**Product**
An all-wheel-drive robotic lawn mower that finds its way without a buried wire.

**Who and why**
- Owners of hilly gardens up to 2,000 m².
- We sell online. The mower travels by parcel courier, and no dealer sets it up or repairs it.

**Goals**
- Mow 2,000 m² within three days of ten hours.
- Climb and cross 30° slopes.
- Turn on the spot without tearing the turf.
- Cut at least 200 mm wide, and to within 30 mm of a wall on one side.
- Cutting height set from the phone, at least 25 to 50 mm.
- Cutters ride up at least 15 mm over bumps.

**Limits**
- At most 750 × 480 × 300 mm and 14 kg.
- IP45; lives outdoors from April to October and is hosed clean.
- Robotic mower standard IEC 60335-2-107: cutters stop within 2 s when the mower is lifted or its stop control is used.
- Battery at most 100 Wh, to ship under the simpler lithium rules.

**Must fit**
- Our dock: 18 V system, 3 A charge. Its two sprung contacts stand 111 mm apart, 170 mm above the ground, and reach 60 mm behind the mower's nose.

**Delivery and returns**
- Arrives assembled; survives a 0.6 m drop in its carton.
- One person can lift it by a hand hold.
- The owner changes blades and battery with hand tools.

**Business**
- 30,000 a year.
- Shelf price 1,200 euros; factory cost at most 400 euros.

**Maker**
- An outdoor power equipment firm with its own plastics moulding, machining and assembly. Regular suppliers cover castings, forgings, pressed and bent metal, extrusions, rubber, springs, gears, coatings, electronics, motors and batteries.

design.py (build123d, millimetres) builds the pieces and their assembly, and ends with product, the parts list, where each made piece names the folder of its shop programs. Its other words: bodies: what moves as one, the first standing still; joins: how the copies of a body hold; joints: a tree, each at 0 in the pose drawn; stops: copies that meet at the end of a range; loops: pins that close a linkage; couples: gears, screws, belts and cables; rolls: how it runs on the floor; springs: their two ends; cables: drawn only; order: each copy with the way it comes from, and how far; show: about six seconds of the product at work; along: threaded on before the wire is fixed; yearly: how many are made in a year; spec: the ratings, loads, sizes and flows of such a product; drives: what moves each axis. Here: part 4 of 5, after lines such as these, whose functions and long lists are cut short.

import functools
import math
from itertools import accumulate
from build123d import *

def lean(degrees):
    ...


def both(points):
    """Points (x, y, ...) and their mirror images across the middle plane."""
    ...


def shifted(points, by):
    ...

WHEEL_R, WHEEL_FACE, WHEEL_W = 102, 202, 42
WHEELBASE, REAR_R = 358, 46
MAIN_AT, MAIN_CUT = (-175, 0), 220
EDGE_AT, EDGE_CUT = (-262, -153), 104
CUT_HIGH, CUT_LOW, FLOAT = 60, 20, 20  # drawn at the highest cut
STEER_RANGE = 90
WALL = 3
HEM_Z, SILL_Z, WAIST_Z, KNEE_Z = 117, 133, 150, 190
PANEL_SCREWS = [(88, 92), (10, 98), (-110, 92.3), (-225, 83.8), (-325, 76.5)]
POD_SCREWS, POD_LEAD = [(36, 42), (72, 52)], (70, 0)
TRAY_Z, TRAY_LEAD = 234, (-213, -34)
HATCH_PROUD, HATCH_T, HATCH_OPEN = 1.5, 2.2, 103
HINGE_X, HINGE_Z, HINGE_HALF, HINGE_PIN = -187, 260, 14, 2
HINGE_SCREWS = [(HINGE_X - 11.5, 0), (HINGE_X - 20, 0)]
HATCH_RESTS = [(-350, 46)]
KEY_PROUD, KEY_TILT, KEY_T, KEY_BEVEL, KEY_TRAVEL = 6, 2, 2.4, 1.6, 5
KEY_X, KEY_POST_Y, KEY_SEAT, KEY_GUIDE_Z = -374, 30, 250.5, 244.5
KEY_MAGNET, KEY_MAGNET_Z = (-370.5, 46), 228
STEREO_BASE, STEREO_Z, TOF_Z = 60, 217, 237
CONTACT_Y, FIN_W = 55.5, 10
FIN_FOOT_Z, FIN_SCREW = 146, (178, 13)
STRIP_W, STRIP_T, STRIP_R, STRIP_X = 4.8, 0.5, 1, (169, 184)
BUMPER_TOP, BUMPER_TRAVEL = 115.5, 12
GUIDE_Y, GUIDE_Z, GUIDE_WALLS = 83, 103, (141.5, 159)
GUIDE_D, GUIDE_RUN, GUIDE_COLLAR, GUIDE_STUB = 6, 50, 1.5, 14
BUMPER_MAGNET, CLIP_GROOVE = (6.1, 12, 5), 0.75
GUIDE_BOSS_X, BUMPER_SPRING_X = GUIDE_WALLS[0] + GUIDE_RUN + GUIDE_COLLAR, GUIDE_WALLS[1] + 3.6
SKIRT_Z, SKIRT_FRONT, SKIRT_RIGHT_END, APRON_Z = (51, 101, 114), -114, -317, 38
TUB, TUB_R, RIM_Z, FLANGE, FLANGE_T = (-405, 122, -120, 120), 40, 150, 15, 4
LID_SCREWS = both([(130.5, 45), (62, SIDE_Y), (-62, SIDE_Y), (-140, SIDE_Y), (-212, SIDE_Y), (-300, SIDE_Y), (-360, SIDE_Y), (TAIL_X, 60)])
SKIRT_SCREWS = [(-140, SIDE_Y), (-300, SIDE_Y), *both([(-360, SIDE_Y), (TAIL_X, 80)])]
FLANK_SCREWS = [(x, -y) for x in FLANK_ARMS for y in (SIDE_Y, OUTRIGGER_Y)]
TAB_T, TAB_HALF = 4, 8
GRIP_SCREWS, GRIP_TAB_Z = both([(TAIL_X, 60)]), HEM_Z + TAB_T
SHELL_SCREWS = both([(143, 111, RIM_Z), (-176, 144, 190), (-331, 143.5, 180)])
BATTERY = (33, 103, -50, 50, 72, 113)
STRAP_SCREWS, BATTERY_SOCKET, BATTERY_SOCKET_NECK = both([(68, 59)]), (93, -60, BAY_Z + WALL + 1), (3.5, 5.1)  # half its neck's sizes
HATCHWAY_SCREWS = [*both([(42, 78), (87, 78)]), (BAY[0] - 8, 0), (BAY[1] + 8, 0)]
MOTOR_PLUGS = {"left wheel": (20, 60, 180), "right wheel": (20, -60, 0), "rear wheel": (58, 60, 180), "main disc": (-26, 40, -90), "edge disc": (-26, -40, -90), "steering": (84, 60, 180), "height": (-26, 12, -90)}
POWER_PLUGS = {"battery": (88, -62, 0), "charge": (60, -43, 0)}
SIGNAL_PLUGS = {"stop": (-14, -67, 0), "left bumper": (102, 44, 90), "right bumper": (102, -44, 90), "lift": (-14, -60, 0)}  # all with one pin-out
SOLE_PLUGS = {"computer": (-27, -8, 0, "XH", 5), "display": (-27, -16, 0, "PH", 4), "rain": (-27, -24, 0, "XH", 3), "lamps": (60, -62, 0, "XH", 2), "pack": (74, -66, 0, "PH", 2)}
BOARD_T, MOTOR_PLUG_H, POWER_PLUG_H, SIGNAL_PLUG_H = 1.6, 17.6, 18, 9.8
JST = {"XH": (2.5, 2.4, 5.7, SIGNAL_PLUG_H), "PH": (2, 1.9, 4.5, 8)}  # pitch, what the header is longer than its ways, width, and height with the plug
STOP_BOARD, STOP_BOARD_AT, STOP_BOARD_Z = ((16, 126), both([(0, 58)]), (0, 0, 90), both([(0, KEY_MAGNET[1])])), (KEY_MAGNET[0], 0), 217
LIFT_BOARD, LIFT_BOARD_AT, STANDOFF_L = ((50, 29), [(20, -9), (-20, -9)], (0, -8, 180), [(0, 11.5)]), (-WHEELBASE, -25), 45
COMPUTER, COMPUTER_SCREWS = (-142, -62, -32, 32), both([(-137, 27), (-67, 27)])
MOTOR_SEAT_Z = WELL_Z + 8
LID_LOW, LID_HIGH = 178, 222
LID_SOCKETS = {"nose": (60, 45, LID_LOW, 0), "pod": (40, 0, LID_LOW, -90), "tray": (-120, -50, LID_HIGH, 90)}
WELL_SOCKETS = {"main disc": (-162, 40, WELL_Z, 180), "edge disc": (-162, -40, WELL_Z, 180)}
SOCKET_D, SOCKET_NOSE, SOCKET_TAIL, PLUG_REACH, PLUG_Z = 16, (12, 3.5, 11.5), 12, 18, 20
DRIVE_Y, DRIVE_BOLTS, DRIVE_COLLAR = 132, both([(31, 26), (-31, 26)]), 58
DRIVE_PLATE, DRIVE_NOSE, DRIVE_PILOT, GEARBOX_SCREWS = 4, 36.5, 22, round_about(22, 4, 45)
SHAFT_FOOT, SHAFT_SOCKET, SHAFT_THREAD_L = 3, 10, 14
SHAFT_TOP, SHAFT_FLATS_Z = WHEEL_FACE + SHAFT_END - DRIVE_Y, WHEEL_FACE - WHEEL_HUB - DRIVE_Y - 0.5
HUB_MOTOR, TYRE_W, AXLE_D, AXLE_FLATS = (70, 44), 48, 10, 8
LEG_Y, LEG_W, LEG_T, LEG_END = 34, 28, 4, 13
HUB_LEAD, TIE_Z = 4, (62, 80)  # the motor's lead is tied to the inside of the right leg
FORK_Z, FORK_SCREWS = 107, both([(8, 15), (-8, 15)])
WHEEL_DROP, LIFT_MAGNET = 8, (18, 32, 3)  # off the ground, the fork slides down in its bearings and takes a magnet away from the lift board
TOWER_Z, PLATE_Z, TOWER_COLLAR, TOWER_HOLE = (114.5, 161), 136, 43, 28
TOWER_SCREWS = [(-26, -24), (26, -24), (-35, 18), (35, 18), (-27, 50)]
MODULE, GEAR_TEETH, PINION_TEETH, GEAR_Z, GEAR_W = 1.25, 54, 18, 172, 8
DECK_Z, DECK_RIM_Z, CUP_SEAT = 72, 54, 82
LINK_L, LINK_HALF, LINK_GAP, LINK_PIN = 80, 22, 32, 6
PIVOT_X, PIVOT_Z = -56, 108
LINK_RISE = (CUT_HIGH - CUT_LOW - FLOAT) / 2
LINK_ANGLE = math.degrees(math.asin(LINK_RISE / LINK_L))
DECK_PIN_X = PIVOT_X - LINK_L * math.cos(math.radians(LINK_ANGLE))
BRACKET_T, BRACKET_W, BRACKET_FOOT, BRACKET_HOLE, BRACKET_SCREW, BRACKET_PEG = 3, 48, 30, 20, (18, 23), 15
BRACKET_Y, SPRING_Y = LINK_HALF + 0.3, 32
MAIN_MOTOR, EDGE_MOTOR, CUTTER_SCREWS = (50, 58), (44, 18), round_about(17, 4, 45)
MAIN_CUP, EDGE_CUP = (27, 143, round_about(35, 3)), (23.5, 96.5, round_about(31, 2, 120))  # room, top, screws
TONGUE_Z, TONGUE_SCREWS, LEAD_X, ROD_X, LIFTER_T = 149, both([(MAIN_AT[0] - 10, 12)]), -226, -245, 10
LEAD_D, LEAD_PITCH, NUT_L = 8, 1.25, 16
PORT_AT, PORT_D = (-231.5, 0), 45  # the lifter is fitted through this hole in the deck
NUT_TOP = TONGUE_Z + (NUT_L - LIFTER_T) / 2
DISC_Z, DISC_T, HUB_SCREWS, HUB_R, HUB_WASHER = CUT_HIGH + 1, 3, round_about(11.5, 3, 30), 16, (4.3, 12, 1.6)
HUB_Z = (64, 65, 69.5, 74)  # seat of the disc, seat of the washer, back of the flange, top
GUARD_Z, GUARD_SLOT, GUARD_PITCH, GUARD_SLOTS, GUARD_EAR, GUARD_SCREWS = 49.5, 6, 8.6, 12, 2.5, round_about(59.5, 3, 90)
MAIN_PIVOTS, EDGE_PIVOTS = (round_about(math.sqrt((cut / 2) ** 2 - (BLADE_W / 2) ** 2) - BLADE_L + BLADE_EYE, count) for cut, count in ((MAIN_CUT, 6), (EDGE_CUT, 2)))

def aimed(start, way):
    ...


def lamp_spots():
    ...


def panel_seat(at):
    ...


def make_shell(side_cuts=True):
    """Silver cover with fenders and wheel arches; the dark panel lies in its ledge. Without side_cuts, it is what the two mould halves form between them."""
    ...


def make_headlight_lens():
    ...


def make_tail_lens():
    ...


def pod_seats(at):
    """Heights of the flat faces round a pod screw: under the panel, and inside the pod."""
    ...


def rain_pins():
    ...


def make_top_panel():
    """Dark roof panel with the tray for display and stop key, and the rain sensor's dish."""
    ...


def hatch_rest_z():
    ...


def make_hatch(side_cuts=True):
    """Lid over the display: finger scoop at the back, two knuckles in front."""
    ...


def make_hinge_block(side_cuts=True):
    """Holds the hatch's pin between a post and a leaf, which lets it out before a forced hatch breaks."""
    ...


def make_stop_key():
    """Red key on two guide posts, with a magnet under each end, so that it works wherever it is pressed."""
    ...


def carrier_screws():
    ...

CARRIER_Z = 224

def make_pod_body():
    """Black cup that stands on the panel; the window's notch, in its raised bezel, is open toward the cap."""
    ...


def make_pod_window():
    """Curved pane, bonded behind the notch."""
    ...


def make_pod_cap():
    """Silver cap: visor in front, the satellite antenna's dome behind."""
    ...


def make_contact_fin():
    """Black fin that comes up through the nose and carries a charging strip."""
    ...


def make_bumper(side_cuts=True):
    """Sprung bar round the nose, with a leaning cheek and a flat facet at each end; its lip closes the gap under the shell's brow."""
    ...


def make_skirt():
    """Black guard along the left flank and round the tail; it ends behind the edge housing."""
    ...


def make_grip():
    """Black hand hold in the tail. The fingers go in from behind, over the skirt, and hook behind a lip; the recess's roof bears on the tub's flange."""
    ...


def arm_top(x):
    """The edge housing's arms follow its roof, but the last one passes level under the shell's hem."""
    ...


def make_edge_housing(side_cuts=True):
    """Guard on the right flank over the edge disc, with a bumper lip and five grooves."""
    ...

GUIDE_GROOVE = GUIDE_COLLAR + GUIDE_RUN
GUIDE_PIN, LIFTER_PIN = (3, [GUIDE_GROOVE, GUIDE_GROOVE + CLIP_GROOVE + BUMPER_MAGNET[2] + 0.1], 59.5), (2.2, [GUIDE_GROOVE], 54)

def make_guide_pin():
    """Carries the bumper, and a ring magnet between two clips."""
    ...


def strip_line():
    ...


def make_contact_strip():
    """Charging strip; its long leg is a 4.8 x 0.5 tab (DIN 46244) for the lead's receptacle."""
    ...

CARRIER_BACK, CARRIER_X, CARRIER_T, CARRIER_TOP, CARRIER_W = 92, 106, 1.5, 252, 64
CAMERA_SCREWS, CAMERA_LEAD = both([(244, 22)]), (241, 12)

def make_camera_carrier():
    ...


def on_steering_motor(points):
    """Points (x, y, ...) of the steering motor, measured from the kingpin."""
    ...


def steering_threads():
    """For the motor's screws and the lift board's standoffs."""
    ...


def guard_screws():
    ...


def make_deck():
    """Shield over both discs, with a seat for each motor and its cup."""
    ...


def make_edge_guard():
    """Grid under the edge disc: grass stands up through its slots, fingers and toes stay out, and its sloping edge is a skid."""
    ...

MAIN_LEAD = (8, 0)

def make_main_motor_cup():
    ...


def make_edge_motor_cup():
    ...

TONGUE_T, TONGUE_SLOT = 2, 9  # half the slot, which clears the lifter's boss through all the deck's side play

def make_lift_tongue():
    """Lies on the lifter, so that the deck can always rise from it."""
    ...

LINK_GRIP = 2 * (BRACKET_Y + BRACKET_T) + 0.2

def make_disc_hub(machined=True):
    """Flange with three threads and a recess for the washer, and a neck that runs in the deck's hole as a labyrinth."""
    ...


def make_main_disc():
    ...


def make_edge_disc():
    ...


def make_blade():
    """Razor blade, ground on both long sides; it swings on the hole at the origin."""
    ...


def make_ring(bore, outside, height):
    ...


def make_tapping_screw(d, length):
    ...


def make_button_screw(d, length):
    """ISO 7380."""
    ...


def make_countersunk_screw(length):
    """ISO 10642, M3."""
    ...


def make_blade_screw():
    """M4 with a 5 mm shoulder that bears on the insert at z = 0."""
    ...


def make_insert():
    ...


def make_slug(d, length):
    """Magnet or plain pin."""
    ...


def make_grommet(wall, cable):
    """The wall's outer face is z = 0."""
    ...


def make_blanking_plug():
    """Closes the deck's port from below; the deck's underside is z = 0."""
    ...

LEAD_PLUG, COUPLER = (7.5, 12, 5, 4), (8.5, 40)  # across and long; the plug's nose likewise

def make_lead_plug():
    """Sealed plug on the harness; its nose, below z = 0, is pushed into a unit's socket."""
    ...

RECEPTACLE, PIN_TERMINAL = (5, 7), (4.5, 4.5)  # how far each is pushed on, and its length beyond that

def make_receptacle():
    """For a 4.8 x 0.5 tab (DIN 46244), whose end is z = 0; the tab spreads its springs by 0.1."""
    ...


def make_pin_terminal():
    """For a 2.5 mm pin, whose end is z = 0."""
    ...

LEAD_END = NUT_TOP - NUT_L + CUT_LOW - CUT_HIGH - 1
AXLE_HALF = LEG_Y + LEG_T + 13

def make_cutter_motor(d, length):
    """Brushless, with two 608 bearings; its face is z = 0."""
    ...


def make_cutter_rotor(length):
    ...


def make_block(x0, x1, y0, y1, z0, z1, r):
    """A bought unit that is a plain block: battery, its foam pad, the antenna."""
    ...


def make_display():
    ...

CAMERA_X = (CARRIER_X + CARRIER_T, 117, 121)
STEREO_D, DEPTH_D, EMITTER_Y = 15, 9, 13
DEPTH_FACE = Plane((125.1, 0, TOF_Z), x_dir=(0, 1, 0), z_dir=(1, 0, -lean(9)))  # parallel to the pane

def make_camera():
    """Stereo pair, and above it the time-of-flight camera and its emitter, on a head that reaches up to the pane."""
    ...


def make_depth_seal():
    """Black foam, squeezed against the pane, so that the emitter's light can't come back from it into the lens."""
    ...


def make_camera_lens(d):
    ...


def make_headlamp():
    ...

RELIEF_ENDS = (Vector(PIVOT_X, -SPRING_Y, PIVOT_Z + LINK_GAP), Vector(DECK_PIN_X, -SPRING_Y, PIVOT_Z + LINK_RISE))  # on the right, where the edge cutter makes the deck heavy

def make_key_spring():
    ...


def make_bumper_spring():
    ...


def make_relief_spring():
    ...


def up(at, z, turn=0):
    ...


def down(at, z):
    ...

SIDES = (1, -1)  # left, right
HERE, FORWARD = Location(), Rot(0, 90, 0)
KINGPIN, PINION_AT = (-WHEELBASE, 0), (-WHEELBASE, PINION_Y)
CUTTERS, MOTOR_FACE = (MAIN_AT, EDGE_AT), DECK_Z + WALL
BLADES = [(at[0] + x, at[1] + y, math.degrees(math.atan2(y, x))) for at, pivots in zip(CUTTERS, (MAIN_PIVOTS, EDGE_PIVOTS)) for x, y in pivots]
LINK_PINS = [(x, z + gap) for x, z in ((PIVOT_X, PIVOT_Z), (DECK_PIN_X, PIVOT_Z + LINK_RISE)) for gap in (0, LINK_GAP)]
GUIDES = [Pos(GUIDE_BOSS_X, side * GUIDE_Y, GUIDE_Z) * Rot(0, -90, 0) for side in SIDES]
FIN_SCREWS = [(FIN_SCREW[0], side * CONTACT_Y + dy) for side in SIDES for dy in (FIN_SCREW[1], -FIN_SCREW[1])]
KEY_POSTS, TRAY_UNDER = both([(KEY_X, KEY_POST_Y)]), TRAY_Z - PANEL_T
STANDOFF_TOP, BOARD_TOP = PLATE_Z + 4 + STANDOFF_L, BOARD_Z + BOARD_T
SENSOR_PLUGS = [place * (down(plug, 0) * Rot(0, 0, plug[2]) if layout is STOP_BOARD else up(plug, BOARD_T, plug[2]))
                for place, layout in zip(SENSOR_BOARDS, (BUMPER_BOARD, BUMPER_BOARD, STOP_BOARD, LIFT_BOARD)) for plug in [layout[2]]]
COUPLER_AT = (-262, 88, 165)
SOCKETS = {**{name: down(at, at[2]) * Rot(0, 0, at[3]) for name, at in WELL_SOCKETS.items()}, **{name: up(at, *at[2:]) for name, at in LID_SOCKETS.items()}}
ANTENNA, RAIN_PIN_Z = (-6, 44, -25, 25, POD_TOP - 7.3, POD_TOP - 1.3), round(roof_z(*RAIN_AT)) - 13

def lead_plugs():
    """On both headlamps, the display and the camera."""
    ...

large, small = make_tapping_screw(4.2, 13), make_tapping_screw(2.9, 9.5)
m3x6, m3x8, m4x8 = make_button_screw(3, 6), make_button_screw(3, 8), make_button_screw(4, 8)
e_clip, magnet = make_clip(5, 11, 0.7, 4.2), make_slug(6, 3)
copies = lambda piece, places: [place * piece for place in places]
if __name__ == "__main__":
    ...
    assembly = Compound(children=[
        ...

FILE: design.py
        *copies(e_clip, [Location((x, BRACKET_Y + BRACKET_T - LINK_GRIP, z), (90, 0, 0)) for x, z in LINK_PINS]),  # Link clip
        aimed(RELIEF_ENDS[0], RELIEF_ENDS[1] - RELIEF_ENDS[0]) * Pos(0, 0, LINK_PIN / 2) * make_relief_spring(),  # Relief spring-1
        HERE * make_deck(),  # Deck-1
        up(PORT_AT, DECK_Z) * make_blanking_plug(),  # Blanking plug-1
        up(MAIN_AT, MOTOR_FACE) * make_cutter_motor(*MAIN_MOTOR),  # Main motor-1
        up(MAIN_AT, MOTOR_FACE) * make_cutter_rotor(MAIN_MOTOR[1]),  # Main rotor-1
        up(EDGE_AT, MOTOR_FACE) * make_cutter_motor(*EDGE_MOTOR),  # Edge motor-1
        up(EDGE_AT, MOTOR_FACE) * make_cutter_rotor(EDGE_MOTOR[1]),  # Edge rotor-1
        *copies(m3x8, [down(s, DECK_Z) for at in CUTTERS for s in shifted(CUTTER_SCREWS, at)]),  # Cutter motor screw
        up(MAIN_AT, 0) * make_main_motor_cup(),  # Main motor cup-1
        up(EDGE_AT, 0) * make_edge_motor_cup(),  # Edge motor cup-1
        *copies(small, [up(s, CUP_SEAT + 2.5) for s in shifted(MAIN_CUP[2], MAIN_AT) + shifted(EDGE_CUP[2], EDGE_AT)]),  # Cup screw
        up(shifted([MAIN_LEAD], MAIN_AT)[0], MAIN_CUP[1]) * make_grommet(2.5, 5),  # Cup grommet-1
        up((0, 0), TONGUE_Z) * make_lift_tongue(),  # Lift tongue-1
        *copies(large, [up(at, TONGUE_Z + TONGUE_T) for at in TONGUE_SCREWS]),  # Tongue screw
        *copies(make_disc_hub(), [up(at, 0) for at in CUTTERS]),  # Disc hub
        *copies(make_ring(*HUB_WASHER), [down(at, HUB_Z[1]) for at in CUTTERS]),  # Hub washer
        *copies(make_button_screw(4, 10), [down(at, HUB_Z[1] - HUB_WASHER[2]) for at in CUTTERS]),  # Hub screw
        up(MAIN_AT, 0) * make_main_disc(),  # Main disc-1
        up(EDGE_AT, 0) * make_edge_disc(),  # Edge disc-1
        *copies(make_countersunk_screw(8), [down(s, DISC_Z) for at in CUTTERS for s in shifted(HUB_SCREWS, at)]),  # Disc screw
        *copies(make_insert(), [down(at, DISC_Z) for at in BLADES]),  # Blade insert
        *copies(make_blade(), [up(at, CUT_HIGH, at[2]) for at in BLADES]),  # Blade
        *copies(make_blade_screw(), [down(at, DISC_Z) for at in BLADES]),  # Blade screw
        up(EDGE_AT, 0) * make_edge_guard(),  # Edge guard-1
        *copies(small, [down(at, DECK_RIM_Z - GUARD_EAR) for at in guard_screws()]),  # Guard screw
        HERE * make_shell(),  # Shell-1
        *copies(large, [down(at, at[2] - (FLANGE_T if at[2] == RIM_Z else WALL)) for at in SHELL_SCREWS]),  # Shell screw
        HERE * make_headlight_lens(),  # Headlight lens-1
        HERE * make_tail_lens(),  # Tail lens-1
        *copies(make_headlamp(), [Pos(at - Vector(3, 0, 0)) * FORWARD for at in lamp_spots()]),  # Headlamp
        *copies(make_contact_fin(), [Pos(0, side * CONTACT_Y, 0) for side in SIDES]),  # Contact fin
        *copies(make_contact_strip(), [Pos(0, side * CONTACT_Y, 0) for side in SIDES]),  # Contact strip
        *copies(make_receptacle(), [up((STRIP_X[0], side * CONTACT_Y), strip_line()[0][1]) for side in SIDES]),  # Strip receptacle
        *copies(small, [down(at, FIN_FOOT_Z - 2.5) for at in FIN_SCREWS]),  # Fin screw
        HERE * make_top_panel(),  # Top panel-1
        *copies(small, [down(at, panel_seat(at) - 2.5) for at in both(PANEL_SCREWS)]),  # Panel screw
        *copies(make_slug(2.5, 12), [up(at, RAIN_PIN_Z) for at in rain_pins()]),  # Rain pin
        *copies(make_pin_terminal(), [up(at, RAIN_PIN_Z) for at in rain_pins()]),  # Rain terminal
        HERE * make_display(),  # Display-1
        HERE * make_hatch(),  # Hatch-1
        HERE * make_hinge_block(),  # Hinge block-1
        Location((HINGE_X, -18, HINGE_Z), (-90, 0, 0)) * make_slug(HINGE_PIN, 36),  # Hinge pin-1
        *copies(small, [down(at, TRAY_UNDER) for at in HINGE_SCREWS]),  # Hinge screw
        *copies(magnet, [up(at, hatch_rest_z() + dz) for dz in (-3, 0) for at in both(HATCH_RESTS)]),  # Hatch magnet
        HERE * make_stop_key(),  # Stop key-1
        *copies(make_key_spring(), [up(at, TRAY_Z) for at in KEY_POSTS]),  # Key spring
        *copies(make_ring(3.2, 9, 0.8), [down(at, TRAY_UNDER) for at in KEY_POSTS]),  # Key washer
        *copies(small, [down(at, TRAY_UNDER - 0.8) for at in KEY_POSTS]),  # Key screw
        *copies(magnet, [up(at, KEY_MAGNET_Z) for at in both([KEY_MAGNET])]),  # Key magnet
        HERE * make_pod_body(),  # Pod body-1
        HERE * make_pod_window(),  # Pod window-1
        HERE * make_pod_cap(),  # Pod cap-1
        *copies(make_tapping_screw(4.2, 22), [down(at, pod_seats(at)[0]) for at in both(POD_SCREWS)]),  # Pod screw
        HERE * make_camera_carrier(),  # Camera carrier-1
        *copies(small, [up(at, CARRIER_Z + CARRIER_T) for at in carrier_screws()]),  # Carrier screw
        HERE * make_camera(),  # Camera-1
        *copies(make_camera_lens(STEREO_D), [Pos(CAMERA_X[2], side * STEREO_BASE / 2, STEREO_Z) * FORWARD for side in SIDES]),  # Stereo lens
        DEPTH_FACE.location * make_camera_lens(DEPTH_D),  # Depth lens-1
        DEPTH_FACE.location * make_depth_seal(),  # Depth seal-1
        *copies(m3x6, [Pos(CARRIER_X, y, z) * Rot(0, -90, 0) for z, y in CAMERA_SCREWS]),  # Camera screw
        HERE * make_block(*ANTENNA, 4),  # Antenna-1
        *copies(make_lead_plug(), lead_plugs()),  # Lead plug
        HERE * make_bumper(),  # Bumper-1
        *copies(make_guide_pin(), GUIDES),  # Guide pin
        *copies(e_clip, [place * Pos(0, 0, z) for z in GUIDE_PIN[1] for place in GUIDES]),  # Guide clip
        *copies(make_ring(*BUMPER_MAGNET), [place * Pos(0, 0, GUIDE_GROOVE + CLIP_GROOVE) for place in GUIDES]),  # Bumper magnet
        *copies(make_bumper_spring(), [place * Pos(0, 0, GUIDE_COLLAR) for place in GUIDES]),  # Bumper spring
        HERE * make_skirt(),  # Skirt-1
        *copies(large, [down(at, SKIRT_Z[2] - TAB_T) for at in SKIRT_SCREWS]),  # Skirt screw
        HERE * make_grip(),  # Grip-1
        *copies(large, [down(at, HEM_Z) for at in GRIP_SCREWS]),  # Grip screw
        HERE * make_edge_housing(),  # Edge housing-1
        *copies(make_tapping_screw(4.2, 22), [down(at, arm_top(at[0]) - 4) for at in FLANK_SCREWS]),  # Edge housing screw
    ])


# ================================================================ the product
def these(name, *numbers):
    """Copies by number; one number n alone, as these("Screw", 4), gives the first four."""
    return [f"{name}-{k}" for k in (range(1, numbers[0] + 1) if len(numbers) == 1 else range(numbers[0], numbers[1] + 1))]


def made(name, material, finish, **more):
    return name, {"folder": name.lower().replace(" ", "_"), "material": material, "finish": finish, **more}


def bought(names, what, **more):
    return [(name, {"bought": what, **more}) for name in names.split(", ")]


def tapped(d, pitch, places, way, depth):
    return [{"male": False, "d": d, "pitch": pitch, "from": list(p), "to": list(Vector(*p) + Vector(*way) * depth)} for p in places]


def threaded(d, pitch, z0, z1):
    return {"male": True, "d": d, "pitch": pitch, "from": [0, 0, z0], "to": [0, 0, z1]}


UP, DOWN, AHEAD, BACK, LEFT, RIGHT = (0, 0, 1), (0, 0, -1), (1, 0, 0), (-1, 0, 0), (0, 1, 0), (0, -1, 0)
SILVER, BLACK, DARK, STEEL = "#939498 paint", "#1b1b1c plastic", "#38383b plastic", "stainless steel"
WHEEL_DRIVE = "brushless planetary gear motor 18 V 25 W, 42 mm, 150:1, Hall sensors"
HUB_DRIVE = "geared brushless hub motor 18 V 25 W, 45:1, Hall sensors, IP67"
STEER_DRIVE = "worm gear motor 18 V 6 W, 60:1, with encoder"
HEIGHT_DRIVE = "worm gear motor 18 V 3 W, 30:1, with encoder and M8 lead screw"
MAIN_DRIVE, EDGE_DRIVE = "brushless motor 18 V 60 W 2800 rpm, Hall sensors, IP65", "flat brushless motor 18 V 25 W 3500 rpm, Hall sensors, IP65"
CAMERA = "stereo and time-of-flight camera module 5 V 3 W, IP65"
SHAFT_THREAD = tapped(4, 0.7, [(0, 0, HUB_Z[1] + 0.3 - MOTOR_FACE)], UP, 11)
CUTTER_THREADS = tapped(3, 0.5, [(*at, 0) for at in CUTTER_SCREWS], UP, 7)

PIECES = dict([
    made("Chassis tub", "PP-GF30", BLACK), made("Chassis lid", "PC-ABS", BLACK), made("Battery cover", "PP-GF30", BLACK),
    made("Battery strap", "stainless steel 304", STEEL),
    made("Battery gasket", "foam", "black rubber"),  # closed-cell EPDM foam
    made("Main board", "FR4", "green"), made("Bumper board", "FR4", "green"), made("Stop board", "FR4", "green"), made("Lift board", "FR4", "green"),
    made("Drive housing", "aluminium A380", "aluminium"),
    made("Wheel shaft", "stainless steel 303", STEEL, threads=tapped(6, 1, [(0, 0, SHAFT_TOP)], DOWN, SHAFT_THREAD_L)),
    made("Wheel rim", "PP-GF30", "#cf5a22 plastic"), made("Wheel tread", "TPE", "#202021 plastic"),
    made("Left wheel cover", "PP-GF30", BLACK), made("Right wheel cover", "PP-GF30", BLACK), made("Hub cap", "PP", BLACK),
    made("Steering housing", "aluminium A380", "aluminium", threads=tapped(3, 0.5, [(*at, PLATE_Z + 4) for at in steering_threads()], DOWN, 4)),
    made("Kingpin", "stainless steel 303", STEEL), made("Bearing spacer", "aluminium 6061-T6", "aluminium"), made("Drive spacer", "aluminium 6061-T6", "aluminium"),
    made("Steering gear", "acetal (POM)", "white plastic"), made("Steering pinion", "sintered steel", "steel"),
    made("Fork leg", "stainless steel 304", STEEL, threads=tapped(4, 0.7, [(y, x, FORK_Z) for x, y in FORK_SCREWS if y > 0], DOWN, LEG_T)),
    made("Rear tyre", "rubber NR", "black rubber"),
    made("Lifter", "acetal (POM)", "white plastic", threads=tapped(LEAD_D, LEAD_PITCH, [(LEAD_X, 0, NUT_TOP)], DOWN, NUT_L)),
    made("Guide pin", "stainless steel 304", STEEL), made("Lifter pin", "stainless steel 304", STEEL), made("Link pin", "stainless steel 304", STEEL), made("Link bracket", "stainless steel 304", STEEL),
    made("Deck link", "PA6-GF30", BLACK), made("Deck", "PP-GF30", BLACK), made("Main motor cup", "PP-GF30", BLACK), made("Edge motor cup", "PP-GF30", BLACK),
    made("Lift tongue", "stainless steel 304", STEEL),
    made("Disc hub", "aluminium A380", "aluminium", threads=tapped(3, 0.5, [(*at, HUB_Z[0]) for at in HUB_SCREWS], UP, HUB_Z[2] - HUB_Z[0])),
    made("Main disc", "PA6-GF30", BLACK), made("Edge disc", "PA6-GF30", BLACK), made("Edge guard", "PA6-GF30", BLACK), made("Blade", "stainless steel 420", STEEL),
    made("Relief spring", "stainless steel 304", STEEL), made("Key spring", "stainless steel 304", STEEL), made("Bumper spring", "stainless steel 304", STEEL),
    made("Shell", "ASA", SILVER), made("Top panel", "PC-ABS", DARK), made("Hatch", "PC", "#424145 plastic"), made("Hinge block", "acetal (POM)", BLACK),
    made("Stop key", "ASA", "#b02a2e plastic"), made("Headlight lens", "PC", "#c9c9cc plastic"),
    made("Tail lens", "PC", "#77787d plastic"),  # a tinted strip with no lamp behind it
    made("Contact fin", "ASA", "#2a2a2c plastic"), made("Contact strip", "phosphor bronze", "nickel"),
    made("Pod body", "PC-ABS", BLACK), made("Pod window", "PC", "clear"), made("Pod cap", "ASA", SILVER), made("Camera carrier", "aluminium 5052-H32", "aluminium"), made("Depth seal", "foam", "black rubber"),
    made("Bumper", "PP", BLACK), made("Skirt", "PP", "#262627 plastic"), made("Grip", "PP-GF30", BLACK), made("Edge housing", "PP-GF30", BLACK),
    *bought("Lid screw, Strap screw, Drive screw, Tongue screw, Shell screw, Skirt screw, Grip screw", "TAPPING 4.2x13", finish=STEEL),
    *bought("Pod screw, Edge housing screw", "TAPPING 4.2x22", finish=STEEL), *bought("Steering housing screw", "TAPPING 4.2x19", finish=STEEL), *bought("Battery cover screw, Bracket screw", "TAPPING 4.2x16", finish=STEEL),
    *bought("Board screw, Sensor board screw, Key screw, Computer screw, Wheel cover screw, Brush screw, Height motor screw, Cup screw, Fin screw, Panel screw, Hinge screw, Carrier screw, Guard screw", "TAPPING 2.9x9.5", finish=STEEL),
    # Machine screws come with a dry locking patch on the thread
    *bought("Gearbox screw, Cutter motor screw", "ISO7380 M3x8", finish=STEEL), *bought("Disc screw", "ISO10642 M3x8", finish=STEEL), *bought("Steering motor screw, Camera screw, Lift board screw", "ISO7380 M3x6", finish=STEEL),
    *bought("Fork screw", "ISO7380 M4x8", finish=STEEL), *bought("Hub screw", "ISO7380 M4x10", finish=STEEL), *bought("Wheel screw", "ISO7380 M6x16", finish=STEEL), *bought("Axle nut", "ISO7040 M10", finish=STEEL),
    *bought("Wheel washer", "ISO7089 M6", finish=STEEL), *bought("Hub washer", "thick washer DIN 7349 for M4, 4.3 x 12 x 1.6", material="stainless steel 304", finish=STEEL),
    *bought("Standoff", "hexagon standoff M3 x 45, male and female", material="brass", finish="nickel", threads=[threaded(3, 0.5, 0, -6), *tapped(3, 0.5, [(0, 0, STANDOFF_L)], DOWN, 7)]),
    *bought("Key washer", "wide washer ISO 7093 for M3", material="stainless steel 304", finish=STEEL),
    *bought("Blade screw", "mower blade shoulder screw M4, shoulder 5 x 1", material="stainless steel 304", finish=STEEL, threads=[threaded(4, 0.7, 0, -6)]),
    *bought("Blade insert", "INSERT M4x6"), *bought("Guide clip, Link clip, Pinion clip", "DIN6799 5", finish=STEEL), *bought("Hatch magnet, Key magnet", "MAGNET 6x3"),
    *bought("Bumper magnet", "ring magnet N35, 12 x 6.1 x 5, axial, epoxy coated", material="steel", finish="black paint"), *bought("Lift magnet", "ferrite ring magnet Y30, 32 x 18 x 3, axial", material="ceramic", finish="#3a3a3c plastic", grams=8),
    *bought("Hinge pin", "ground stainless pin 2 x 36", material="stainless steel 304", finish=STEEL), *bought("Rain pin", "ISO2338 2.5x12", finish=STEEL),
    *bought("Wheel bearing outer, Wheel bearing inner", "sealed ball bearing 6001-2RS, 12 x 28 x 8", material="bearing steel 100Cr6", finish="steel"),
    *bought("Kingpin bearing outer, Kingpin bearing inner", "sealed ball bearing 6003-2RS, 17 x 35 x 10", material="bearing steel 100Cr6", finish="steel"),
    *bought("Drive circlip", "circlip DIN 472 28 x 1.2", material="spring steel", flexible=True), *bought("Steering circlip", "circlip DIN 472 35 x 1.5", material="spring steel", flexible=True),
    *bought("Kingpin circlip", "circlip DIN 471 17 x 1", material="spring steel", flexible=True), *bought("Lifter clip", "push-on retaining washer for a grooved 6 mm shaft", material="stainless steel 304", finish=STEEL, flexible=True),
    *bought("Wheel shaft seal", "shaft seal 12 x 28 x 7", material="rubber NBR", finish="black rubber"), *bought("Kingpin seal", "shaft seal 20 x 35 x 6", material="rubber NBR", finish="black rubber"),
    *bought("Lead screw seal", "shaft seal 8 x 16 x 4", material="rubber NBR", finish="black rubber"),
    *bought("Drive O-ring", "ORING 60x2"), *bought("Gearbox O-ring", "ORING 5x1"), *bought("Steering O-ring", "ORING 46x2"), *bought("Socket O-ring", "ORING 16x1.5"), *bought("Lid seal", "silicone O-ring cord 3 mm, spliced", material="silicone", finish="white plastic"),

    # The contact inserts differ with the lead (power and Hall signals, data and coax), and each is keyed to its plug
    *bought("Socket", "sealed panel socket IP67, M16 x 1.5 shank, 10 A", material="PA6", finish=BLACK, threads=[threaded(SOCKET_D, 1.5, -9.4, 0), threaded(SOCKET_NOSE[0], 1, *SOCKET_NOSE[1:])]),
    *bought("Socket nut", "lock nut M16 x 1.5", material="PA6", finish=BLACK, threads=tapped(SOCKET_D, 1.5, [(0, 0, 0)], UP, 4)),
    *bought("Socket plug", "angled screw-locking plug IP67 10 A, moulded on its lead", material="PA6", finish=BLACK, threads=tapped(SOCKET_NOSE[0], 1, [(0, 0, SOCKET_NOSE[2])], DOWN, 7.5)),
    *bought("Cup grommet", "slit grommet for a 5 mm cable in an 18 mm hole", material="rubber EPDM", finish="black rubber"),
    *bought("Kingpin grommet", "slit sealing grommet for a 4 mm cable in a 9 mm bore", material="rubber EPDM", finish="black rubber"),
    *bought("Blanking plug", "blanking grommet for a 45 mm hole", material="rubber EPDM", finish="black rubber"), *bought("Cable tie", "cable tie 100 x 2.5", material="PA6", finish=BLACK, flexible=True),
    *bought("Lead plug", "keyed push-in plug IP67 2 A, moulded on its lead", material="PA6", finish=BLACK), *bought("Hub lead coupler", "keyed 8-way in-line plug and socket 5 A, moulded on their leads", material="PA6", finish=BLACK),
    *bought("Strip receptacle", "crimp receptacle 4.8 x 0.5, 10 A", material="brass", finish="nickel"), *bought("Rain terminal", "crimp socket contact for a 2.5 mm pin", material="brass", finish="nickel"),
    *bought("Breather", "snap-in vent with PTFE membrane", material="TPE", finish=BLACK), *bought("Battery pad", "self-adhesive foam pad 3 mm", material="foam", finish="black rubber"),
    *bought("Battery", "lithium-ion battery pack 18 V 5 Ah, ten 18650 cells, with protection board, thermistor and fuse", material="ABS", finish="#2d5ca8 plastic", grams=620),
    *bought("Wheel motor", WHEEL_DRIVE, material="steel", finish="zinc steel", grams=670, threads=tapped(3, 0.5, [(*at, 0) for at in GEARBOX_SCREWS], DOWN, 6)),
    *bought("Wheel motor output", WHEEL_DRIVE, material="steel", grams=10),
    *bought("Hub motor axle", HUB_DRIVE, material="steel", finish=STEEL, grams=430, threads=[threaded(AXLE_D, 1.5, side * LEG_Y, side * AXLE_HALF) for side in SIDES]),
    *bought("Hub motor shell", HUB_DRIVE, material="aluminium", finish="black paint", grams=260),
    *bought("Steering motor", STEER_DRIVE, material="zinc", grams=170), *bought("Steering motor output", STEER_DRIVE, material="steel", grams=7),
    *bought("Height motor", HEIGHT_DRIVE, material="zinc", grams=150), *bought("Lead screw", HEIGHT_DRIVE, material="stainless steel 304", grams=40, threads=[threaded(LEAD_D, LEAD_PITCH, LEAD_END, TONGUE_Z + 6)]),
    *bought("Main motor", MAIN_DRIVE, material="steel", finish="zinc steel", grams=330, threads=CUTTER_THREADS), *bought("Main rotor", MAIN_DRIVE, material="steel", grams=140, threads=SHAFT_THREAD),
    *bought("Edge motor", EDGE_DRIVE, material="steel", finish="zinc steel", grams=95, threads=CUTTER_THREADS), *bought("Edge rotor", EDGE_DRIVE, material="steel", grams=45, threads=SHAFT_THREAD),
    *bought("Computer", "vision computer module 10 TOPS 12 V 6 W with satellite receiver, 4G, Wi-Fi and heat sink", material="aluminium", finish="black paint", grams=140),
    *bought("Motor plug", "8-way header 3 mm pitch 8 A with its keyed latching plug", material="PA6", finish=BLACK), *bought("Power plug", "XT30 header 15 A with its keyed plug", material="PA6", finish="#d9a521 plastic"),
    *bought("Battery socket", "snap-in panel socket, two poles of 15 A and one for the thermistor, with the pack's keyed plug", material="PA6", finish="white plastic"),
    *bought("Signal plug", "JST XH 4-way header with its keyed plug", material="PA6", finish="white plastic"),
    *(plug for name, (*_, series, ways) in SOLE_PLUGS.items() for plug in bought(f"{name.title()} plug", f"JST {series} {ways}-way header with its keyed plug", material="PA6", finish="white plastic")),
    *bought("Display", "sealed display module with an on/off key and three more, 5 V 0.3 W", material="PC", finish="#15171a plastic", grams=70),
    *bought("Camera", CAMERA, material="aluminium", finish="#0c0c0d plastic", grams=65, threads=tapped(3, 0.5, [(CAMERA_X[0], y, z) for z, y in CAMERA_SCREWS], AHEAD, 7)),
    *bought("Stereo lens, Depth lens", CAMERA, material="glass", finish="#17697a plastic"),
    *bought("Antenna", "active satellite patch antenna with ground plane, self-adhesive", material="ceramic", finish="#c9b79a plastic", grams=55),
    *bought("Headlamp", "potted LED lamp 8 mm 12 V 0.5 W, with a sealed two-pole socket", material="PC", finish="white plastic", grams=2),
    *bought("Wheel brush", "nylon wheel brush in its holder", material="PA6", finish="#5c1616 plastic", grams=14),
])


def put(copies, way=None, travel=30, **more):
    copies = [copies] if isinstance(copies, str) else copies
    return {"put": copies, **({"from": list(way), "travel": travel} if way else {}), **more}


def group(name, *steps):
    return {"group": name, "steps": list(steps)}


def wheel_body(k):
    return [f"Wheel {part}-{k}" for part in ("motor output", "shaft", "rim", "tread", "washer", "screw")] + [f"{('Left', 'Right')[k - 1]} wheel cover-1", f"Hub cap-{k}", *these("Wheel bearing inner", 2 * k - 1, 2 * k), *these("Wheel cover screw", 5 * k - 4, 5 * k)]


def disc_body(k, name, blades):
    return [f"{name} rotor-1", f"{name} disc-1", f"Disc hub-{k}", f"Hub washer-{k}", f"Hub screw-{k}", *these("Disc screw", 3 * k - 2, 3 * k), *these("Blade insert", *blades), *these("Blade screw", *blades)]


def drive_steps(k):
    out, inward = (LEFT, RIGHT) if k == 1 else (RIGHT, LEFT)
    bearing = lambda n: [f"Wheel bearing outer-{n}", f"Wheel bearing inner-{n}"]
    return [
        group(f"shaft {k}", put(f"Wheel shaft-{k}"), put(bearing(2 * k - 1), inward, 15), put(f"Drive spacer-{k}", out, 50), put(bearing(2 * k), out, 45)),
        group(f"drive {k}", put(f"Drive housing-{k}"), put(f"@shaft {k}", out, 45), put(f"Drive circlip-{k}", out, 35), put(f"Wheel shaft seal-{k}", out, 35),
              put(these("Gearbox O-ring", 4 * k - 3, 4 * k), inward, 10), put([f"Wheel motor-{k}", f"Wheel motor output-{k}"], inward, 25), put(these("Gearbox screw", 4 * k - 3, 4 * k), out, 15), put(f"Drive O-ring-{k}", inward, 110)),
        put(f"@drive {k}", out, 130), put(these("Drive screw", 4 * k - 3, 4 * k), out, 20)]


def socket_steps(name, out, inward):
    k = list(SOCKETS).index(name) + 1
    return [group(f"socket {k}", put(f"Socket-{k}"), put(f"Socket O-ring-{k}", inward, 20)), put(f"@socket {k}", out, 20), put(f"Socket nut-{k}", inward, 15)]


def wheel_steps(k):
    out, inward = (LEFT, RIGHT) if k == 1 else (RIGHT, LEFT)
    return [
        group(f"wheel {k}", put(f"Wheel rim-{k}"), put(f"Wheel tread-{k}", in_place="poured"), put(f"{('Left', 'Right')[k - 1]} wheel cover-1", out, 20), put(these("Wheel cover screw", 5 * k - 4, 5 * k), inward, 30)),
        put(f"@wheel {k}", out, 60), put(f"Wheel washer-{k}", out, 20), put(f"Wheel screw-{k}", out, 30), put(f"Hub cap-{k}", out, 20)]


def disc_steps(k, name, blades):
    return [
        put(f"Disc hub-{k}", DOWN, 25), put(f"Hub washer-{k}", DOWN, 12), put(f"Hub screw-{k}", DOWN, 15),
        group(f"{name} disc", put(f"{name} disc-1"), put(these("Blade insert", *blades), DOWN, 10), put(these("Blade", *blades), DOWN, 10), put(these("Blade screw", *blades), DOWN, 12)),
        put(f"@{name} disc", DOWN, 20), put(these("Disc screw", 3 * k - 2, 3 * k), DOWN, 15)]


BOARD_PLUGS = these("Motor plug", len(MOTOR_PLUGS)) + these("Power plug", len(POWER_PLUGS)) + these("Signal plug", 5, 4 + len(SIGNAL_PLUGS)) + [f"{name.title()} plug-1" for name in SOLE_PLUGS]
ORDER = [
    *(group(f"sensor {k}", put(board), put(f"Signal plug-{k}", way, 10)) for k, (board, way) in enumerate((("Bumper board-1", UP), ("Bumper board-2", UP), ("Stop board-1", DOWN), ("Lift board-1", UP)), 1)),
    group("board", put("Main board-1"), put(BOARD_PLUGS, UP, 10)), group("battery", put("Battery-1"), put("Battery pad-1", UP, 5)),
    put("Chassis tub-1"), *(step for name in WELL_SOCKETS for step in socket_steps(name, DOWN, UP)), put("Battery socket-1", UP, 25), put("Lead screw seal-1", UP, 10), put("Lifter pin-1", DOWN, 60),
    put(["Height motor-1", "Lead screw-1"], UP, 105), put(these("Height motor screw", 4), UP, 15),
    *drive_steps(1), *drive_steps(2),
    group("steering", put("Steering housing-1"), put(["Kingpin bearing outer-2", "Kingpin bearing inner-2"], DOWN, 50), put("Bearing spacer-1", DOWN, 40), put(["Kingpin bearing outer-1", "Kingpin bearing inner-1"], DOWN, 30),
          put("Steering circlip-1", DOWN, 20), put("Kingpin seal-1", DOWN, 12), put("Steering O-ring-1", DOWN, 28),
          put(["Steering motor-1", "Steering motor output-1"], UP, 35), put(these("Steering motor screw", 4), UP, 25), put("Steering pinion-1", UP, 25), put("Pinion clip-1", RIGHT, 10)),
    put("@steering", UP, 50), put(these("Steering housing screw", len(TOWER_SCREWS)), UP, 35),
    group("rear wheel", put(["Hub motor axle-1", "Hub motor shell-1"]), put("Rear tyre-1", LEFT, 70)),
    group("fork", put("Kingpin-1"), put(these("Fork leg", 2), DOWN, 15), put(these("Fork screw", 4), UP, 15), put("@rear wheel", DOWN, 60), put("Axle nut-1", LEFT, 16), put("Axle nut-2", RIGHT, 16),
          put(these("Cable tie", 2), in_place="tied")),
    put("@fork", DOWN, 80), put("Steering gear-1", UP, 35), put("Lift magnet-1", UP, 12), put("Kingpin circlip-1", UP, 10), put("Kingpin grommet-1", UP, 12), put("Hub lead coupler-1", UP, 30),
    put(these("Standoff", 2), UP, 50), put("@sensor 4", UP, 15), put(these("Lift board screw", 2), UP, 15),
    put("Edge housing-1", DOWN, 70), put(these("Edge housing screw", len(FLANK_SCREWS)), DOWN, 70),
    group("deck", put("Deck-1"), put(["Main motor-1", "Main rotor-1"], UP, 30), put(["Edge motor-1", "Edge rotor-1"], UP, 30), put(these("Cutter motor screw", 8), DOWN, 25),
          group("main cup", put("Main motor cup-1"), put("Cup grommet-1", UP, 10)), put("@main cup", UP, 60), put("Edge motor cup-1", UP, 20), put(these("Cup screw", 5), UP, 15),
          put("Lift tongue-1", UP, 10), put(these("Tongue screw", 2), UP, 20), put(these("Link bracket", 3, 4), UP, 15), put(these("Bracket screw", 5, 8), UP, 20),
          put("Deck link-1", AHEAD, 25), put("Link pin-3", LEFT, 70), put("Deck link-2", AHEAD, 25), put("Link pin-4", LEFT, 70), put("Link bracket-1", LEFT, 15), put("Link bracket-2", RIGHT, 15),
          put(these("Link pin", 2), LEFT, 70), put(these("Link clip", 4), BACK, 10), put("Relief spring-1", RIGHT, 15)),
    put(these("Socket plug", 2), DOWN, 15), put("@deck", DOWN, 115), put(these("Bracket screw", 4), DOWN, 20),
    put("Lifter-1", DOWN, 105), put("Lifter clip-1", DOWN, 50), put("Blanking plug-1", DOWN, 12),  # the motor, fed by its own plug, draws the lifter up its screw
    put("@battery", DOWN, 55), put("Battery strap-1", DOWN, 10), put(these("Strap screw", 2), DOWN, 20),
    group("bay cover", put("Battery cover-1"), put("Battery gasket-1", UP, 10)), put("@bay cover", DOWN, 10), put(these("Battery cover screw", len(HATCHWAY_SCREWS)), DOWN, 20),
    put("@sensor 1", UP, 60), put("@sensor 2", UP, 60), put(these("Sensor board screw", 4), UP, 60), put("@board", UP, 60), put(these("Board screw", 6), UP, 25), put("Computer-1", UP, 15), put(these("Computer screw", 4), UP, 15),
    put("Lid seal-1", UP, 10),
    group("lid", put("Chassis lid-1"), put("Breather-1", UP, 10), *(step for name in LID_SOCKETS for step in socket_steps(name, UP, DOWN)), put("@sensor 3", DOWN, 70), put(these("Sensor board screw", 5, 6), DOWN, 70)),
    put("@lid", UP, 80), put(these("Lid screw", len(LID_SCREWS)), UP, 20), put(these("Wheel brush", 2), UP, 40), put(these("Brush screw", 4), UP, 15),
    group("top", put("Shell-1"), put(these("Headlamp", 2), AHEAD, 25), put("Headlight lens-1", (1, 0, 0.5), 20), put("Tail lens-1", (-1, 0, 1), 20),
          *(step for k in (1, 2) for step in (group(f"contact {k}", put(f"Contact fin-{k}"), put(f"Contact strip-{k}", UP, 45)), put(f"@contact {k}", DOWN, 65))), put(these("Fin screw", 4), DOWN, 30),
          put(these("Strip receptacle", 2), DOWN, 15), put(these("Lead plug", 2), BACK, 10),
          group("panel", put("Top panel-1"), put(these("Rain pin", 2), UP, 15), put(these("Hatch magnet", 2), UP, 10), put(these("Rain terminal", 2), DOWN, 12), put("Display-1", UP, 30), put("Lead plug-3", AHEAD, 6), put(these("Key spring", 2), UP, 20),
                group("key", put("Stop key-1"), put(these("Key magnet", 2), DOWN, 10)), put("@key", UP, 30), put(these("Key washer", 2), DOWN, 10), put(these("Key screw", 2), DOWN, 12),
                group("hatch", put("Hatch-1"), put(these("Hatch magnet", 3, 4), DOWN, 10), put("Hinge block-1", DOWN, 15), put("Hinge pin-1", LEFT, 90)), put("@hatch", UP, 35), put(these("Hinge screw", 2), DOWN, 15),
                group("pod", put("Pod body-1"), put("Pod window-1", (-0.05, 0, 1), 60),
                      group("camera", put("Camera carrier-1"), put(["Camera-1", *these("Stereo lens", 2), "Depth lens-1"], AHEAD, 10), put(these("Camera screw", 2), BACK, 15), put("Depth seal-1", AHEAD, 8), put("Lead plug-4", BACK, 10)),
                      put("@camera", UP, 50), put(these("Carrier screw", 2), UP, 35)), put("@pod", UP, 20),
                group("cap", put("Pod cap-1"), put("Antenna-1", DOWN, 40)), put("@cap", UP, 35), put(these("Pod screw", 4), DOWN, 30)),
          put("@panel", UP, 40), put(these("Panel screw", 2 * len(PANEL_SCREWS)), DOWN, 20)),
    group("bumper", put("Bumper-1"), put(these("Guide pin", 2), BACK, 20), put(these("Bumper spring", 2), BACK, 60)),
    put("@bumper", AHEAD, 110), put(these("Guide clip", 2), DOWN, 15), put(these("Bumper magnet", 2), path=[[-8, 0, 0], [0, 0, -20]]), put(these("Guide clip", 3, 4), DOWN, 15),
    put(these("Socket plug", 3, 5), UP, 15), put("@top", UP, 125), put(these("Shell screw", len(SHELL_SCREWS)), DOWN, 55),
    put("Grip-1", DOWN, 40), put(these("Grip screw", 2), DOWN, 20), put("Skirt-1", path=[[0, 0, -2], [-380, 0, 0]]), put(these("Skirt screw", len(SKIRT_SCREWS)), DOWN, 20),
    *wheel_steps(1), *wheel_steps(2), *disc_steps(1, "Main", (1, 6)), *disc_steps(2, "Edge", (7, 8)), put("Edge guard-1", DOWN, 15), put(these("Guard screw", len(GUARD_SCREWS)), DOWN, 15),
]


def lead(d, corners, finish="black rubber", moving=("frame", 0)):
    """A cable along straight runs with round corners; its first so many corners ride on the moving body."""
    points = [Vector(*p) for p in corners]
    ways = [(q - p).normalized() for p, q in zip(points, points[1:])]
    stations = [(0, points[0], ways[0])]
    for k, (p, before, after) in enumerate(zip(points[1:], ways, ways[1:]), 1):
        setback = 3.3 * d * lean(before.get_angle(after) / 2)
        stations += [(k, p - before * setback, before), (k, p + after * setback, after)]
    stations.append((len(ways), points[-1], ways[-1]))
    return {"d": d, "finish": finish, "through": [[moving[0] if k < moving[1] else "frame", [round(v, 2) for v in p], [round(v, 3) for v in way]] for k, p, way in stations]}


def into(name, z, aside=0):
    """The last two corners of a lead that comes down from height z into a plug on the main board."""
    x, y, _, *jst = {**MOTOR_PLUGS, **POWER_PLUGS, **SIGNAL_PLUGS, **SOLE_PLUGS}[name]
    height = JST[jst[0]][3] if jst else MOTOR_PLUG_H if name in MOTOR_PLUGS else POWER_PLUG_H if name in POWER_PLUGS else SIGNAL_PLUG_H
    return [(x + aside, y, z), (x + aside, y, BOARD_TOP + height)]


def sensor_lead(k, z):
    """The first two corners of the lead from a sensor board."""
    x, y, top = (SENSOR_PLUGS[k] * Pos(0, 0, SIGNAL_PLUG_H)).position
    return [(x, y, top), (x, y, z)]


def from_socket(name, z, dx=0, dy=0):
    """The first two corners of a lead from a socket's tail, inside the tub."""
    x, y, tail = (SOCKETS[name] * Pos(0, 0, -SOCKET_TAIL)).position
    return [(x + dx, y + dy, tail), (x + dx, y + dy, z)]


def to_plug(name, run, aside=0, above=0):
    """The last two corners of a lead that ends in a socket's angled plug."""
    return [tuple((SOCKETS[name] * Pos(PLUG_REACH + x, aside, PLUG_Z + above)).position) for x in (run, 0)]


def from_lead_plug(k, run):
    """The first two corners of the lead from a lamp, the display or the camera."""
    return [tuple((lead_plugs()[k] * Pos(0, 0, LEAD_PLUG[1] + z)).position) for z in (0, run)]


def slack(corners, z):
    return [(x, y, z) for x, y in corners]


def from_edge_motor(run):
    return (EDGE_AT[0] + run * math.cos(math.radians(60)), EDGE_AT[1] + run * math.sin(math.radians(60)), CUP_SEAT + 2.6)


LOOM_Z, COMPUTER_Z, UNDER_TRAY_Z = 165, MOTOR_SEAT_Z + 5, (LID_HIGH + TRAY_UNDER) / 2  # the levels at which the leads run
# The lid's leads lie in loops, so that they can be plugged while it is held 150 above the tub.
NOSE_LOOP, TRAY_LOOP = [(0, 38), (0, 16), (88, 16), (88, -14), (0, -14), (0, -36)], [(-190, -62), (-190, -83), (-55, -83)]
POLES = list(zip(SIDES, ("#b3261e plastic", "black rubber")))
PACK_LEADS = [*((side, finish, 2.4) for side, finish in POLES), (0, "white plastic", 1.4)]
CABLES = [
    *(lead(4, [(0, side * 78, WHEEL_R + 20), (0, side * 78, LOOM_Z), *into(name, LOOM_Z)]) for side, name in zip(SIDES, ("left wheel", "right wheel"))),
    # the hub motor's lead runs up inside the fork and through the kingpin; its free length above takes the steering and the wheel's drop
    lead(HUB_LEAD, [*shifted([*((0, HUB_LEAD / 2 + 0.2 - LEG_Y, z) for z in (REAR_R + 7.5, FORK_Z - 7)), (0, 0, FORK_Z - 7), (0, 0, 203), (45, 20, 203), (60, *COUPLER_AT[1:])], KINGPIN), COUPLER_AT], moving=("fork", 3)),
    lead(HUB_LEAD, [(COUPLER_AT[0] + COUPLER[1], *COUPLER_AT[1:]), (MOTOR_PLUGS["rear wheel"][0], *COUPLER_AT[1:]), *into("rear wheel", LOOM_Z)]),
    lead(3.5, [*shifted(on_steering_motor((x, 0, PLATE_Z + 15) for x in (64, 80)), KINGPIN), (-272, 98, 154), (-230, 98, LOOM_Z), (MOTOR_PLUGS["steering"][0], 98, LOOM_Z), *into("steering", LOOM_Z)]),
    lead(3, [(-180, 10.5, 203), (-180, 56, 203), (-60, 56, 203), *into("height", 203)]),
    # the cutters' leads hang in loops that follow the deck
    lead(5, [*((MAIN_AT[0] + MAIN_LEAD[0], 0, z) for z in (MOTOR_FACE + MAIN_MOTOR[1], 161)), (-203, 30, 161), (-203, 44, 112), (-242, 44, 112), *to_plug("main disc", 62)], moving=("deck", 3)),
    lead(4, [from_edge_motor(EDGE_MOTOR[0] / 2), from_edge_motor(122), (-201, -44, 113), (-245, -42, 124), *to_plug("edge disc", 60)], moving=("deck", 3)),
    lead(4, [*from_socket("main disc", 210.5), *into("main disc", 210.5)]), lead(4, [*from_socket("edge disc", 210.5), (-135, -36.5, 210.5), (-70, -36.5, 210.5), *into("edge disc", 210.5)]),
    # the pack's leads, with the thermistor's between them, are long enough to draw it out of its bay before it is unplugged
    *(lead(d, [(79 - 2 * side, BATTERY[2], 110), *((x, BATTERY_SOCKET[1] + 2.5 * side, z) for x, z in ((76.5, 105 - side), (76.5, 78), (BATTERY_SOCKET[0], 78), (BATTERY_SOCKET[0], BATTERY_SOCKET[2] - POWER_PLUG_H)))], finish) for side, finish, d in PACK_LEADS),
    *(lead(d, [*((BATTERY_SOCKET[0], BATTERY_SOCKET[1] + 2.5 * side, z) for z in (BATTERY_SOCKET[2], 127.6)), *((78 - 3 * side, -79, z) for z in (127.6, 160)), *into("battery" if side else "pack", 160, -2.5 * side)], finish) for side, finish, d in PACK_LEADS),
    # the shell's three harnesses each end in a plug on the lid; their small ends pass through the holes in shell, panel and carrier
    *(lead(2, [*((x, side * CONTACT_Y, z) for x, z in ((STRIP_X[0], strip_line()[0][1] - RECEPTACLE[1]), (STRIP_X[0], 124), (150, 124), (150, 165), (122, 183))), *to_plug("nose", 16, 1.3 * side, -1.3)], finish) for side, finish in POLES),
    *(lead(2.2, [*from_lead_plug(k, 8), (105, side * 135, 175), (100, side * 100, 185), (97, 45 + side * 30, 199.3), *to_plug("nose", 10, 1.3 * side, 1.3)]) for k, side in enumerate(SIDES)),
    *(lead(2, [*from_socket("nose", z, 2.2 * side, -2.5), *slack(NOSE_LOOP, z), *into("charge", z, 2.2 * side)], finish) for side, finish in POLES for z in [158.3 + side]),
    lead(3, [*from_socket("nose", 154, 0, 2.5), *slack(NOSE_LOOP, 154), *into("lamps", 154)]),
    *(lead(d, [*start, (POD_LEAD[0], y, z), (POD_LEAD[0], y, low), (POD_LEAD[0], -72, low), *to_plug("pod", 54, 0, low - LID_LOW - PLUG_Z)])
      for d, y, z, low, start in ((3.5, 2, CAMERA_LEAD[0], 196.8, from_lead_plug(3, 6)), (1.8, -2.2, 248, 200.4, [(38, -2.2, ANTENNA[4]), (38, -2.2, 248)]))),
    *(lead(d, [*from_socket("pod", 152, 0, y), (-8, y, 152), (-8, y, COMPUTER_Z), (COMPUTER[1], y, COMPUTER_Z)]) for d, y in ((3.5, 2), (1.8, -2.2))),
    lead(3, [*from_lead_plug(2, 6), (-208, -41, UNDER_TRAY_Z), (-160, -42, UNDER_TRAY_Z), (-152, 10, 236), *to_plug("tray", 42, 0, 1.5)]),
    *(lead(1.2, [(*at, RAIN_PIN_Z - PIN_TERMINAL[1]), (*at, UNDER_TRAY_Z), (-235, -64 - 2 * side, UNDER_TRAY_Z), (-153 + side, -50 - side, UNDER_TRAY_Z), (-146 + side, -1.5 * side, 234), *to_plug("tray", 32 - 1.5 * side, 1.2 * side, -2)]) for side, at in zip(SIDES, rain_pins())),
    *(lead(d, [*from_socket("tray", z, 0, y), *slack(TRAY_LOOP, z), *into(name, z)]) for name, d, y, z in (("display", 3, 2, 197), ("rain", 2, -2.5, 193))),
    lead(3, [*sensor_lead(0, 155), *into("left bumper", 155)]), lead(3, [*sensor_lead(1, 155), *into("right bumper", 155)]),
    lead(3, [*sensor_lead(2, 195), (STOP_BOARD_AT[0], -66, 195), (-290, -92, 155), (SIGNAL_PLUGS["stop"][0], -92, 155), *into("stop", 155)]),
    lead(3, [*sensor_lead(3, 207), (-325, -66, 207), (-280, -92, 160), (SIGNAL_PLUGS["lift"][0], -92, 160), *into("lift", 160)]),
    lead(3, [(COMPUTER[1], SOLE_PLUGS["computer"][1], COMPUTER_Z), *into("computer", COMPUTER_Z)]),
]


def hinge(name, on, moves, at, axis, **more):
    return {"name": name, "type": "hinge", "on": on, "moves": moves, "at": list(at), "axis": list(axis), **more}


def slide(name, moves, at, axis, low, high, on="frame", **more):
    return {"name": name, "type": "slide", "on": on, "moves": moves, "at": list(at), "axis": list(axis), "range": [low, high], **more}


def pairs(first, second, how):
    return [[a, b, how] for a, b in zip(first if isinstance(first, list) else [first] * len(second), second)]


def link_turn(rise):
    """How far the links turn when the deck rises so much from the highest cut."""
    return math.degrees(math.asin((LINK_RISE + rise) / LINK_L)) - LINK_ANGLE


def lowered(by):
    """The deck's weight keeps its tongue on the lifter."""
    return {"cutting height": -by, "deck float": link_turn(-0.99 * by)}


product = {
    "name": "All-wheel-drive robotic lawn mower",
    "yearly": 30000,
    "pieces": PIECES,
    "bodies": {
        "frame": ["Chassis tub-1"],
        "left wheel": wheel_body(1), "right wheel": wheel_body(2),
        "kingpin rings": these("Kingpin bearing inner", 2),
        "fork": ["Kingpin-1", "Steering gear-1", "Lift magnet-1", "Kingpin circlip-1", "Kingpin grommet-1", "Hub motor axle-1", *these("Fork leg", 2), *these("Fork screw", 4), *these("Axle nut", 2), *these("Cable tie", 2)],
        "rear wheel": ["Hub motor shell-1", "Rear tyre-1"], "pinion": ["Steering motor output-1", "Steering pinion-1", "Pinion clip-1"],
        "lead screw": ["Lead screw-1"], "lifter": ["Lifter-1"], "lower link": ["Deck link-1"], "upper link": ["Deck link-2"],
        "deck": ["Deck-1", "Main motor-1", "Edge motor-1", "Main motor cup-1", "Edge motor cup-1", "Cup grommet-1", "Lift tongue-1", "Blanking plug-1", "Edge guard-1", *these("Guard screw", 3), *these("Cutter motor screw", 8), *these("Cup screw", 5), *these("Tongue screw", 2),
                 *these("Link bracket", 3, 4), *these("Bracket screw", 5, 8), *these("Link pin", 3, 4), *these("Link clip", 3, 4)],
        "main disc": disc_body(1, "Main", (1, 6)), "edge disc": disc_body(2, "Edge", (7, 8)),
        **{f"blade {k}": [f"Blade-{k}"] for k in range(1, len(BLADES) + 1)},
        "bumper": ["Bumper-1", *these("Guide pin", 2), *these("Guide clip", 4), *these("Bumper magnet", 2)],
        "hatch": ["Hatch-1", "Hinge pin-1", *these("Hatch magnet", 3, 4)], "stop key": ["Stop key-1", *these("Key magnet", 2), *these("Key washer", 2), *these("Key screw", 2)],
    },
    "joins": [
        *pairs(these("Wheel rim", 2), these("Wheel tread", 2), "overmould"), *pairs(["Left wheel cover-1", "Right wheel cover-1"], these("Hub cap", 2), "snap"),
        *(join for k in (1, 2) for join in pairs(f"Drive housing-{k}", [*these("Wheel bearing outer", 2 * k - 1, 2 * k), f"Wheel shaft seal-{k}"], "press") + pairs(f"Wheel shaft-{k}", these("Wheel bearing inner", 2 * k - 1, 2 * k), "press")),
        *pairs("Steering housing-1", [*these("Kingpin bearing outer", 2), "Kingpin seal-1"], "press"), ["Kingpin-1", "Kingpin grommet-1", "press"],
        ["Hub motor shell-1", "Rear tyre-1", "glue"], *pairs("Fork leg-2", these("Cable tie", 2), "tie"),
        *pairs("Chassis tub-1", ["Lifter pin-1", "Lead screw seal-1"], "press"), ["Battery-1", "Battery pad-1", "glue"], ["Chassis tub-1", "Battery socket-1", "snap"], ["Chassis lid-1", "Breather-1", "snap"],
        *pairs("Bumper-1", these("Guide pin", 2), "press"), *pairs("Stop key-1", these("Key magnet", 2), "glue"),
        *pairs("Main disc-1", these("Blade insert", 6), "press"), *pairs("Edge disc-1", these("Blade insert", 7, 8), "press"),  # knurled, and melted in hot
        *pairs("Shell-1", ["Headlight lens-1", "Tail lens-1", *these("Headlamp", 2)], "glue"), *pairs(these("Contact fin", 2), these("Contact strip", 2), "glue"),
        *pairs("Top panel-1", ["Display-1", *these("Hatch magnet", 2), *these("Rain pin", 2)], "glue"), *pairs("Hatch-1", these("Hatch magnet", 3, 4), "glue"),
        *pairs("Main board-1", BOARD_PLUGS, "solder"), *pairs([*these("Bumper board", 2), "Stop board-1", "Lift board-1"], these("Signal plug", 4), "solder"),
        *pairs([*these("Headlamp", 2), "Display-1", "Camera-1"], these("Lead plug", 4), "press"), *pairs(these("Rain pin", 2), these("Rain terminal", 2), "press"), *pairs(these("Contact strip", 2), these("Strip receptacle", 2), "press"),
        ["Hatch-1", "Hinge pin-1", "glue"], ["Pod body-1", "Pod window-1", "glue"], ["Pod cap-1", "Antenna-1", "glue"], ["Camera-1", "Depth seal-1", "glue"],
    ],
    "joints": [
        hinge("left wheel", "frame", "left wheel", (0, DRIVE_Y, WHEEL_R), LEFT), hinge("right wheel", "frame", "right wheel", (0, -DRIVE_Y, WHEEL_R), LEFT),
        hinge("steering", "frame", "kingpin rings", (*KINGPIN, PLATE_Z), UP, range=[-STEER_RANGE, STEER_RANGE]), hinge("pinion", "frame", "pinion", (*PINION_AT, GEAR_Z), UP),
        # The mower's weight holds the fork up against the lower bearing; when it is lifted, the fork falls by its own weight.
        slide("wheel drop", "fork", (*KINGPIN, PLATE_Z), UP, -WHEEL_DROP, 0, on="kingpin rings", holds_by="load", lifted=True), hinge("rear wheel", "fork", "rear wheel", (*KINGPIN, REAR_R), LEFT),
        slide("cutting height", "lifter", (LEAD_X, 0, TONGUE_Z), UP, CUT_LOW - CUT_HIGH, 0), hinge("lead screw", "frame", "lead screw", (LEAD_X, 0, TONGUE_Z), UP),
        hinge("deck float", "frame", "lower link", (PIVOT_X, 0, PIVOT_Z), LEFT, range=[link_turn(CUT_LOW - CUT_HIGH), link_turn(FLOAT)], after={"cutting height": CUT_LOW - CUT_HIGH}, holds_by="load"),
        hinge("deck level", "lower link", "deck", (DECK_PIN_X, 0, PIVOT_Z + LINK_RISE), LEFT), hinge("upper link", "frame", "upper link", (PIVOT_X, 0, PIVOT_Z + LINK_GAP), LEFT),
        hinge("main disc", "deck", "main disc", (*MAIN_AT, DISC_Z), UP), hinge("edge disc", "deck", "edge disc", (*EDGE_AT, DISC_Z), UP),
        *(hinge(f"blade {k}", "main disc" if k <= len(MAIN_PIVOTS) else "edge disc", f"blade {k}", (x, y, CUT_HIGH), UP, slack=True) for k, (x, y, _) in enumerate(BLADES, 1)),
        slide("bumper", "bumper", (GUIDE_BOSS_X, 0, GUIDE_Z), AHEAD, -BUMPER_TRAVEL, 0), slide("stop key", "stop key", (KEY_X, 0, TRAY_Z), UP, -KEY_TRAVEL, 0),
        hinge("hatch", "frame", "hatch", (HINGE_X, 0, HINGE_Z), LEFT, range=[0, HATCH_OPEN], holds_by="hand"),
    ],
    "loops": [{"between": ["upper link", "deck"], "at": [DECK_PIN_X, 0, PIVOT_Z + LINK_RISE + LINK_GAP], "axis": list(LEFT)}],
    "couples": [
        {"follows": "pinion", "drive": "steering", "ratio": -GEAR_TEETH / PINION_TEETH, "between": ["Steering pinion-1", "Steering gear-1"]},
        {"follows": "lead screw", "drive": "cutting height", "ratio": -360 / LEAD_PITCH, "between": ["Lead screw-1", "Lifter-1"]}],
